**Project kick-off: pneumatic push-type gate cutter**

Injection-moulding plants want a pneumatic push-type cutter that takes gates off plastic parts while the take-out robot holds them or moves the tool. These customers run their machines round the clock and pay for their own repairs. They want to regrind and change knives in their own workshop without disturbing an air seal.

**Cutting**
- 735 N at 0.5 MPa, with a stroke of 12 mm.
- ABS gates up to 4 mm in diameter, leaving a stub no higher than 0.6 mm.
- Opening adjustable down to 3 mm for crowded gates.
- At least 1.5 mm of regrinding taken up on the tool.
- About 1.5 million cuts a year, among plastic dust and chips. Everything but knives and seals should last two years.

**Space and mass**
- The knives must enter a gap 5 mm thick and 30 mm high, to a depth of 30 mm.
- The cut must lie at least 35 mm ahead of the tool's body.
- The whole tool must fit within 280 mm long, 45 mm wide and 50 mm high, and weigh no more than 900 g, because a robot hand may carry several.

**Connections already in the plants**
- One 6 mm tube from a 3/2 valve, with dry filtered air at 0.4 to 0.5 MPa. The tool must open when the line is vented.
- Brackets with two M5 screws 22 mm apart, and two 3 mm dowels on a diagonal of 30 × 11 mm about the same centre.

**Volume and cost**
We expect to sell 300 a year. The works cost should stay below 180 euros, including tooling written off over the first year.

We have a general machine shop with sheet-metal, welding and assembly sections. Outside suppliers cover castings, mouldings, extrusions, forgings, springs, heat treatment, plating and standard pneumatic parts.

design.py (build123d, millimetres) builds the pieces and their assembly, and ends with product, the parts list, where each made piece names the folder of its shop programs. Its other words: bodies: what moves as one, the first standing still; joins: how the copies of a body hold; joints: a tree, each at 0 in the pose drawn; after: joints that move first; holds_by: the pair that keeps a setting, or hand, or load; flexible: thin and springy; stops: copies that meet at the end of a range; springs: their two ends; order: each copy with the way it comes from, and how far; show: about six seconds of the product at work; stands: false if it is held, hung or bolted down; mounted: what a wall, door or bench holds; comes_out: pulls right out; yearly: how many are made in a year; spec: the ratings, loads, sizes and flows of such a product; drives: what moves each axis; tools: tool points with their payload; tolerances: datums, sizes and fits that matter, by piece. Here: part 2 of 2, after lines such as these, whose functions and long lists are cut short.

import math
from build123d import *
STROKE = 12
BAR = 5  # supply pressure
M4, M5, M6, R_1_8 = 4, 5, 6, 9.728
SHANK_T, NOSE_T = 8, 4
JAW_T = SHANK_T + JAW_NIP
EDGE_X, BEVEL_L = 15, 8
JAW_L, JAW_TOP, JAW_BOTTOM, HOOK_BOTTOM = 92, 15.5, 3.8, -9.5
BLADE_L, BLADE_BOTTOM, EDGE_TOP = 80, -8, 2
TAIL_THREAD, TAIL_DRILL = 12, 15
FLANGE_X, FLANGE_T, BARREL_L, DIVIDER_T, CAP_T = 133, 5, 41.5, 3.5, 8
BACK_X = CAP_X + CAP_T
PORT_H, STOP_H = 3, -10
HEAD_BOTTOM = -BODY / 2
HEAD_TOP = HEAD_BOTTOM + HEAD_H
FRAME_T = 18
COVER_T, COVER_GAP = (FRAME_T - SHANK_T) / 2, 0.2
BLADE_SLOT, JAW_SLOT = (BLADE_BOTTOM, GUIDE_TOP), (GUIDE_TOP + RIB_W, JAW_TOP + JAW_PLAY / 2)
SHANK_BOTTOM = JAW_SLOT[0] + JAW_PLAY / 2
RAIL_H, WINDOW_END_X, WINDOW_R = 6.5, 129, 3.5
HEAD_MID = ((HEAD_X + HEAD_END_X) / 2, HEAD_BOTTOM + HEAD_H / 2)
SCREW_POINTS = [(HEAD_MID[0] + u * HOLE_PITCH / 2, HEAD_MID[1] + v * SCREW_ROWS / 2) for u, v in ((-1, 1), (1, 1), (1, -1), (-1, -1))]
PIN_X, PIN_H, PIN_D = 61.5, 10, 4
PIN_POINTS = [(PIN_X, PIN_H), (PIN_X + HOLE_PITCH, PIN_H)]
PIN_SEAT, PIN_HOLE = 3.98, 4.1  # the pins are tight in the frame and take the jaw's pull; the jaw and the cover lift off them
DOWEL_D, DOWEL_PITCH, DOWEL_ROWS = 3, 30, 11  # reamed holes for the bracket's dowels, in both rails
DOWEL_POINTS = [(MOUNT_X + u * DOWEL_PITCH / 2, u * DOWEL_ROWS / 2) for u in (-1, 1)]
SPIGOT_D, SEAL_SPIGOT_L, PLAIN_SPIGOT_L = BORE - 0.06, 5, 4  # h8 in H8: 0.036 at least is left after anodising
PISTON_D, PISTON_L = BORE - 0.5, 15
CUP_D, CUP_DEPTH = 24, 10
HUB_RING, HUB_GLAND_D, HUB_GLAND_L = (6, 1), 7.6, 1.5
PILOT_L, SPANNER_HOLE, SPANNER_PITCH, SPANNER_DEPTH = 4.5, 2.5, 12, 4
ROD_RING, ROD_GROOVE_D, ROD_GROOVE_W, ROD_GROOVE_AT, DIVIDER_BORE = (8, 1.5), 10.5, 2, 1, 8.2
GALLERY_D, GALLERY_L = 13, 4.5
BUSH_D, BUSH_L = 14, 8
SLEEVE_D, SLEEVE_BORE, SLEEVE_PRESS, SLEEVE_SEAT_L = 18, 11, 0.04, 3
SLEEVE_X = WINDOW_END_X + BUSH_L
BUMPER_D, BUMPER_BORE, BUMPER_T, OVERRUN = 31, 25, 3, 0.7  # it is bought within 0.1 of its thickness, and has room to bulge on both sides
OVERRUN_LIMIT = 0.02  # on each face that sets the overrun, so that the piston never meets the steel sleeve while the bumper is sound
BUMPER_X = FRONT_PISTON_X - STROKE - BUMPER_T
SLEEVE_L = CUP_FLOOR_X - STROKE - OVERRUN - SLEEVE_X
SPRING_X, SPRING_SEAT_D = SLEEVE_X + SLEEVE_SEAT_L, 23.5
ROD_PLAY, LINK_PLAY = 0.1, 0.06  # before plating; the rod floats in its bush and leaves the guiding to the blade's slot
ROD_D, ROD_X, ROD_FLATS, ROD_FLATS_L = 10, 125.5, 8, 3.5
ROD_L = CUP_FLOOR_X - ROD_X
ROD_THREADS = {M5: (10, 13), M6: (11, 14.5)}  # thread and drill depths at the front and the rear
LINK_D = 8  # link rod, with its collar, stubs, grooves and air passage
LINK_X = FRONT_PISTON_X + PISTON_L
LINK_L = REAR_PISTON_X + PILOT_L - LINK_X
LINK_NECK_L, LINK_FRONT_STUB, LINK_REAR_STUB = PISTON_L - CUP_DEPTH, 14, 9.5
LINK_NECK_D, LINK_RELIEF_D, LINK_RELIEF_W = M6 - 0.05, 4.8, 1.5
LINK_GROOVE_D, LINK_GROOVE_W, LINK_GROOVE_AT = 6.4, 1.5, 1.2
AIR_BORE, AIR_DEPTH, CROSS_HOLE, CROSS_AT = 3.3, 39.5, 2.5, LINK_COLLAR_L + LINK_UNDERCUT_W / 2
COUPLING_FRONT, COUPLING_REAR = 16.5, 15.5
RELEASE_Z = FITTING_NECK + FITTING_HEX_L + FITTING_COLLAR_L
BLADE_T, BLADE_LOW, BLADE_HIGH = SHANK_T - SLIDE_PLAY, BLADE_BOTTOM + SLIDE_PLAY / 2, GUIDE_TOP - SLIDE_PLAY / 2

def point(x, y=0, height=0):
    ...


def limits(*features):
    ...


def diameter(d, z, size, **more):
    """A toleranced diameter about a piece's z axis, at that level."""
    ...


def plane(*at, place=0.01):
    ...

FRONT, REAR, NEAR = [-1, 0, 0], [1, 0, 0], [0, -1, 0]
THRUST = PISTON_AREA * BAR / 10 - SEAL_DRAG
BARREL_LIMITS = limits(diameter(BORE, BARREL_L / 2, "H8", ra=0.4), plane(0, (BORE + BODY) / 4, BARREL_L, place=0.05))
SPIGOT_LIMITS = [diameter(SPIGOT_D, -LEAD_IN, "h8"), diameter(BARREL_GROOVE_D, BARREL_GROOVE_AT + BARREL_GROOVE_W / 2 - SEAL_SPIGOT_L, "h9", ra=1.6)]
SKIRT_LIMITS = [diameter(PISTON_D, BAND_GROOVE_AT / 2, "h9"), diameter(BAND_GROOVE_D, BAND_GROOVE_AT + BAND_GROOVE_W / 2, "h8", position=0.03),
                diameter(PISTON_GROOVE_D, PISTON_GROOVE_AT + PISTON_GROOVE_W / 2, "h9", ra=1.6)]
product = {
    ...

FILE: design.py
    # Limits hold before coating. At the blade's tail, blade and rod together float 0.09 a side; slot, bush and threads together stray less.
    "tolerances": {
        "Frame": limits(
            *[plane(HEAD_MID[0], sum(slot) / 2, -SHANK_T / 2) for slot in (BLADE_SLOT, JAW_SLOT)],
            *[plane(HEAD_MID[0], wall, 0) for wall in (*BLADE_SLOT, *JAW_SLOT)],
            *[plane(HEAD_MID[0], y, SHANK_T / 2) for _, y in SCREW_POINTS[1:3]],
            *[{"at": [x + PIN_SEAT / 2, y, -(FRAME_T + SHANK_T) / 4], "size": "H7", "position": 0.03} for x, y in PIN_POINTS],
            *[{"at": [x + DOWEL_D / 2, y, z], "size": "H9", "position": 0.1} for x, z in DOWEL_POINTS for y in (HEAD_TOP - RAIL_H / 2, HEAD_BOTTOM + RAIL_H / 2)],
            {"at": [WINDOW_END_X + BUSH_L / 2, BUSH_D / 2, 0], "size": "H7", "position": 0.03},
            {"at": [(SLEEVE_X + SPRING_X) / 2, SLEEVE_D / 2, 0], "size": "H7"},
            {"at": [SPRING_X, SPIGOT_D / 2, 0], "size": "h8", "position": 0.03},
            plane(BUMPER_X, (BUMPER_D + BUMPER_BORE) / 4, 0, place=OVERRUN_LIMIT), plane(SLEEVE_X, (SLEEVE_D + BUSH_D) / 4, 0, place=OVERRUN_LIMIT)),
        "Head cover": limits(plane(*HEAD_MID, 0), *[{"at": [x + PIN_HOLE / 2, y, COVER_T / 2], "size": "H10", "position": 0.05} for x, y in PIN_POINTS]),
        "Fixed jaw": limits(
            plane(HEAD_MID[0], SHANK_BOTTOM, SHANK_T / 2), plane(HEAD_MID[0], JAW_TOP, SHANK_T / 2), plane(HEAD_MID[0], PIN_H, JAW_T),
            *[{"at": [x + PIN_HOLE / 2, y, SHANK_T / 2], "size": "H10", "position": 0.05} for x, y in PIN_POINTS]),
        "Sliding blade": limits(
            plane(BLADE_L / 2, 0, BLADE_T), plane(BLADE_L / 2, BLADE_HIGH, BLADE_T / 2), plane(BLADE_L / 2, BLADE_LOW, BLADE_T / 2),
            {"at": [BLADE_L - TAIL_THREAD / 2, 0, BLADE_T / 2], "position": 0.05}),
        "Coupling screw": limits({"at": [0, -M5 / 2, -COUPLING_FRONT / 2], "position": 0.03}),
        "Output rod": limits(diameter(ROD_D - ROD_PLAY, ROD_L / 2, "h6", ra=0.4), {"at": [0, -M5 / 2, ROD_THREADS[M5][0] / 2], "position": 0.04}),
        "Link rod": limits(diameter(LINK_D - LINK_PLAY, LINK_L / 2, "h7", ra=0.4), diameter(LINK_NECK_D, -LINK_NECK_L / 2, "h8"),
                           diameter(LINK_GROOVE_D, LINK_L - LINK_GROOVE_AT - LINK_GROOVE_W / 2, "h9", ra=1.6)),
        "Front piston": limits(*SKIRT_LIMITS, diameter(M6, (CUP_DEPTH + HUB_GLAND_L + PISTON_L) / 2, "H7"), diameter(HUB_GLAND_D, CUP_DEPTH + HUB_GLAND_L / 2, "H9", ra=1.6),
                               plane(0, SLEEVE_D / 2, CUP_DEPTH, place=OVERRUN_LIMIT), plane(0, (CUP_D + PISTON_D) / 4, 0, place=OVERRUN_LIMIT)),
        "Rear piston": limits(*SKIRT_LIMITS, diameter(LINK_D, PILOT_L / 2, "H8", ra=1.6)),
        "Front barrel": BARREL_LIMITS,
        "Rear barrel": BARREL_LIMITS,
        "Divider": limits(*SPIGOT_LIMITS, diameter(SPIGOT_D, DIVIDER_T + PLAIN_SPIGOT_L / 2, "h8", position=0.03), diameter(DIVIDER_BORE, DIVIDER_T + PLAIN_SPIGOT_L / 2, "H8"),
                          diameter(ROD_GROOVE_D, ROD_GROOVE_AT + ROD_GROOVE_W / 2, "H9", ra=1.6)),
        "Rear cap": limits(*SPIGOT_LIMITS),
        "Stop sleeve": limits(diameter(SLEEVE_D + SLEEVE_PRESS, SLEEVE_L / 2, "js6"), plane(0, (SLEEVE_D + SLEEVE_BORE) / 4, SLEEVE_L, place=OVERRUN_LIMIT)),
    },
    "stands": False,
    "mounted": ["Frame-1"],
    "spec": {
        "size": [249.5, 37, 43.5],
        "grams": 800,
        "mates": [["Frame-1", "M5"]],
        "loads": [{"in": "Rear barrel-1", "bar": BAR}, {"in": "Front barrel-1", "bar": BAR},
                  {"on": "Fixed jaw-1", "newtons": 735, "way": FRONT, "at": point(EDGE_X - 1, SHANK_T / 2 - 0.25, (EDGE_TOP + BLADE_BOTTOM) / 2)}],
        "work": [{"drive": "stroke", "by": "fluid", "out": "stroke", "travel": STROKE, "newtons": 735, "rated": round(THRUST)}],
        "flows": [{"of": "air", "bar": BAR, "in": point(BACK_X + RELEASE_Z, 0, PORT_H), "out": point(LINK_X + CROSS_AT, 0, (LINK_D + GALLERY_D) / 4), "bore": 2}],
    },
}
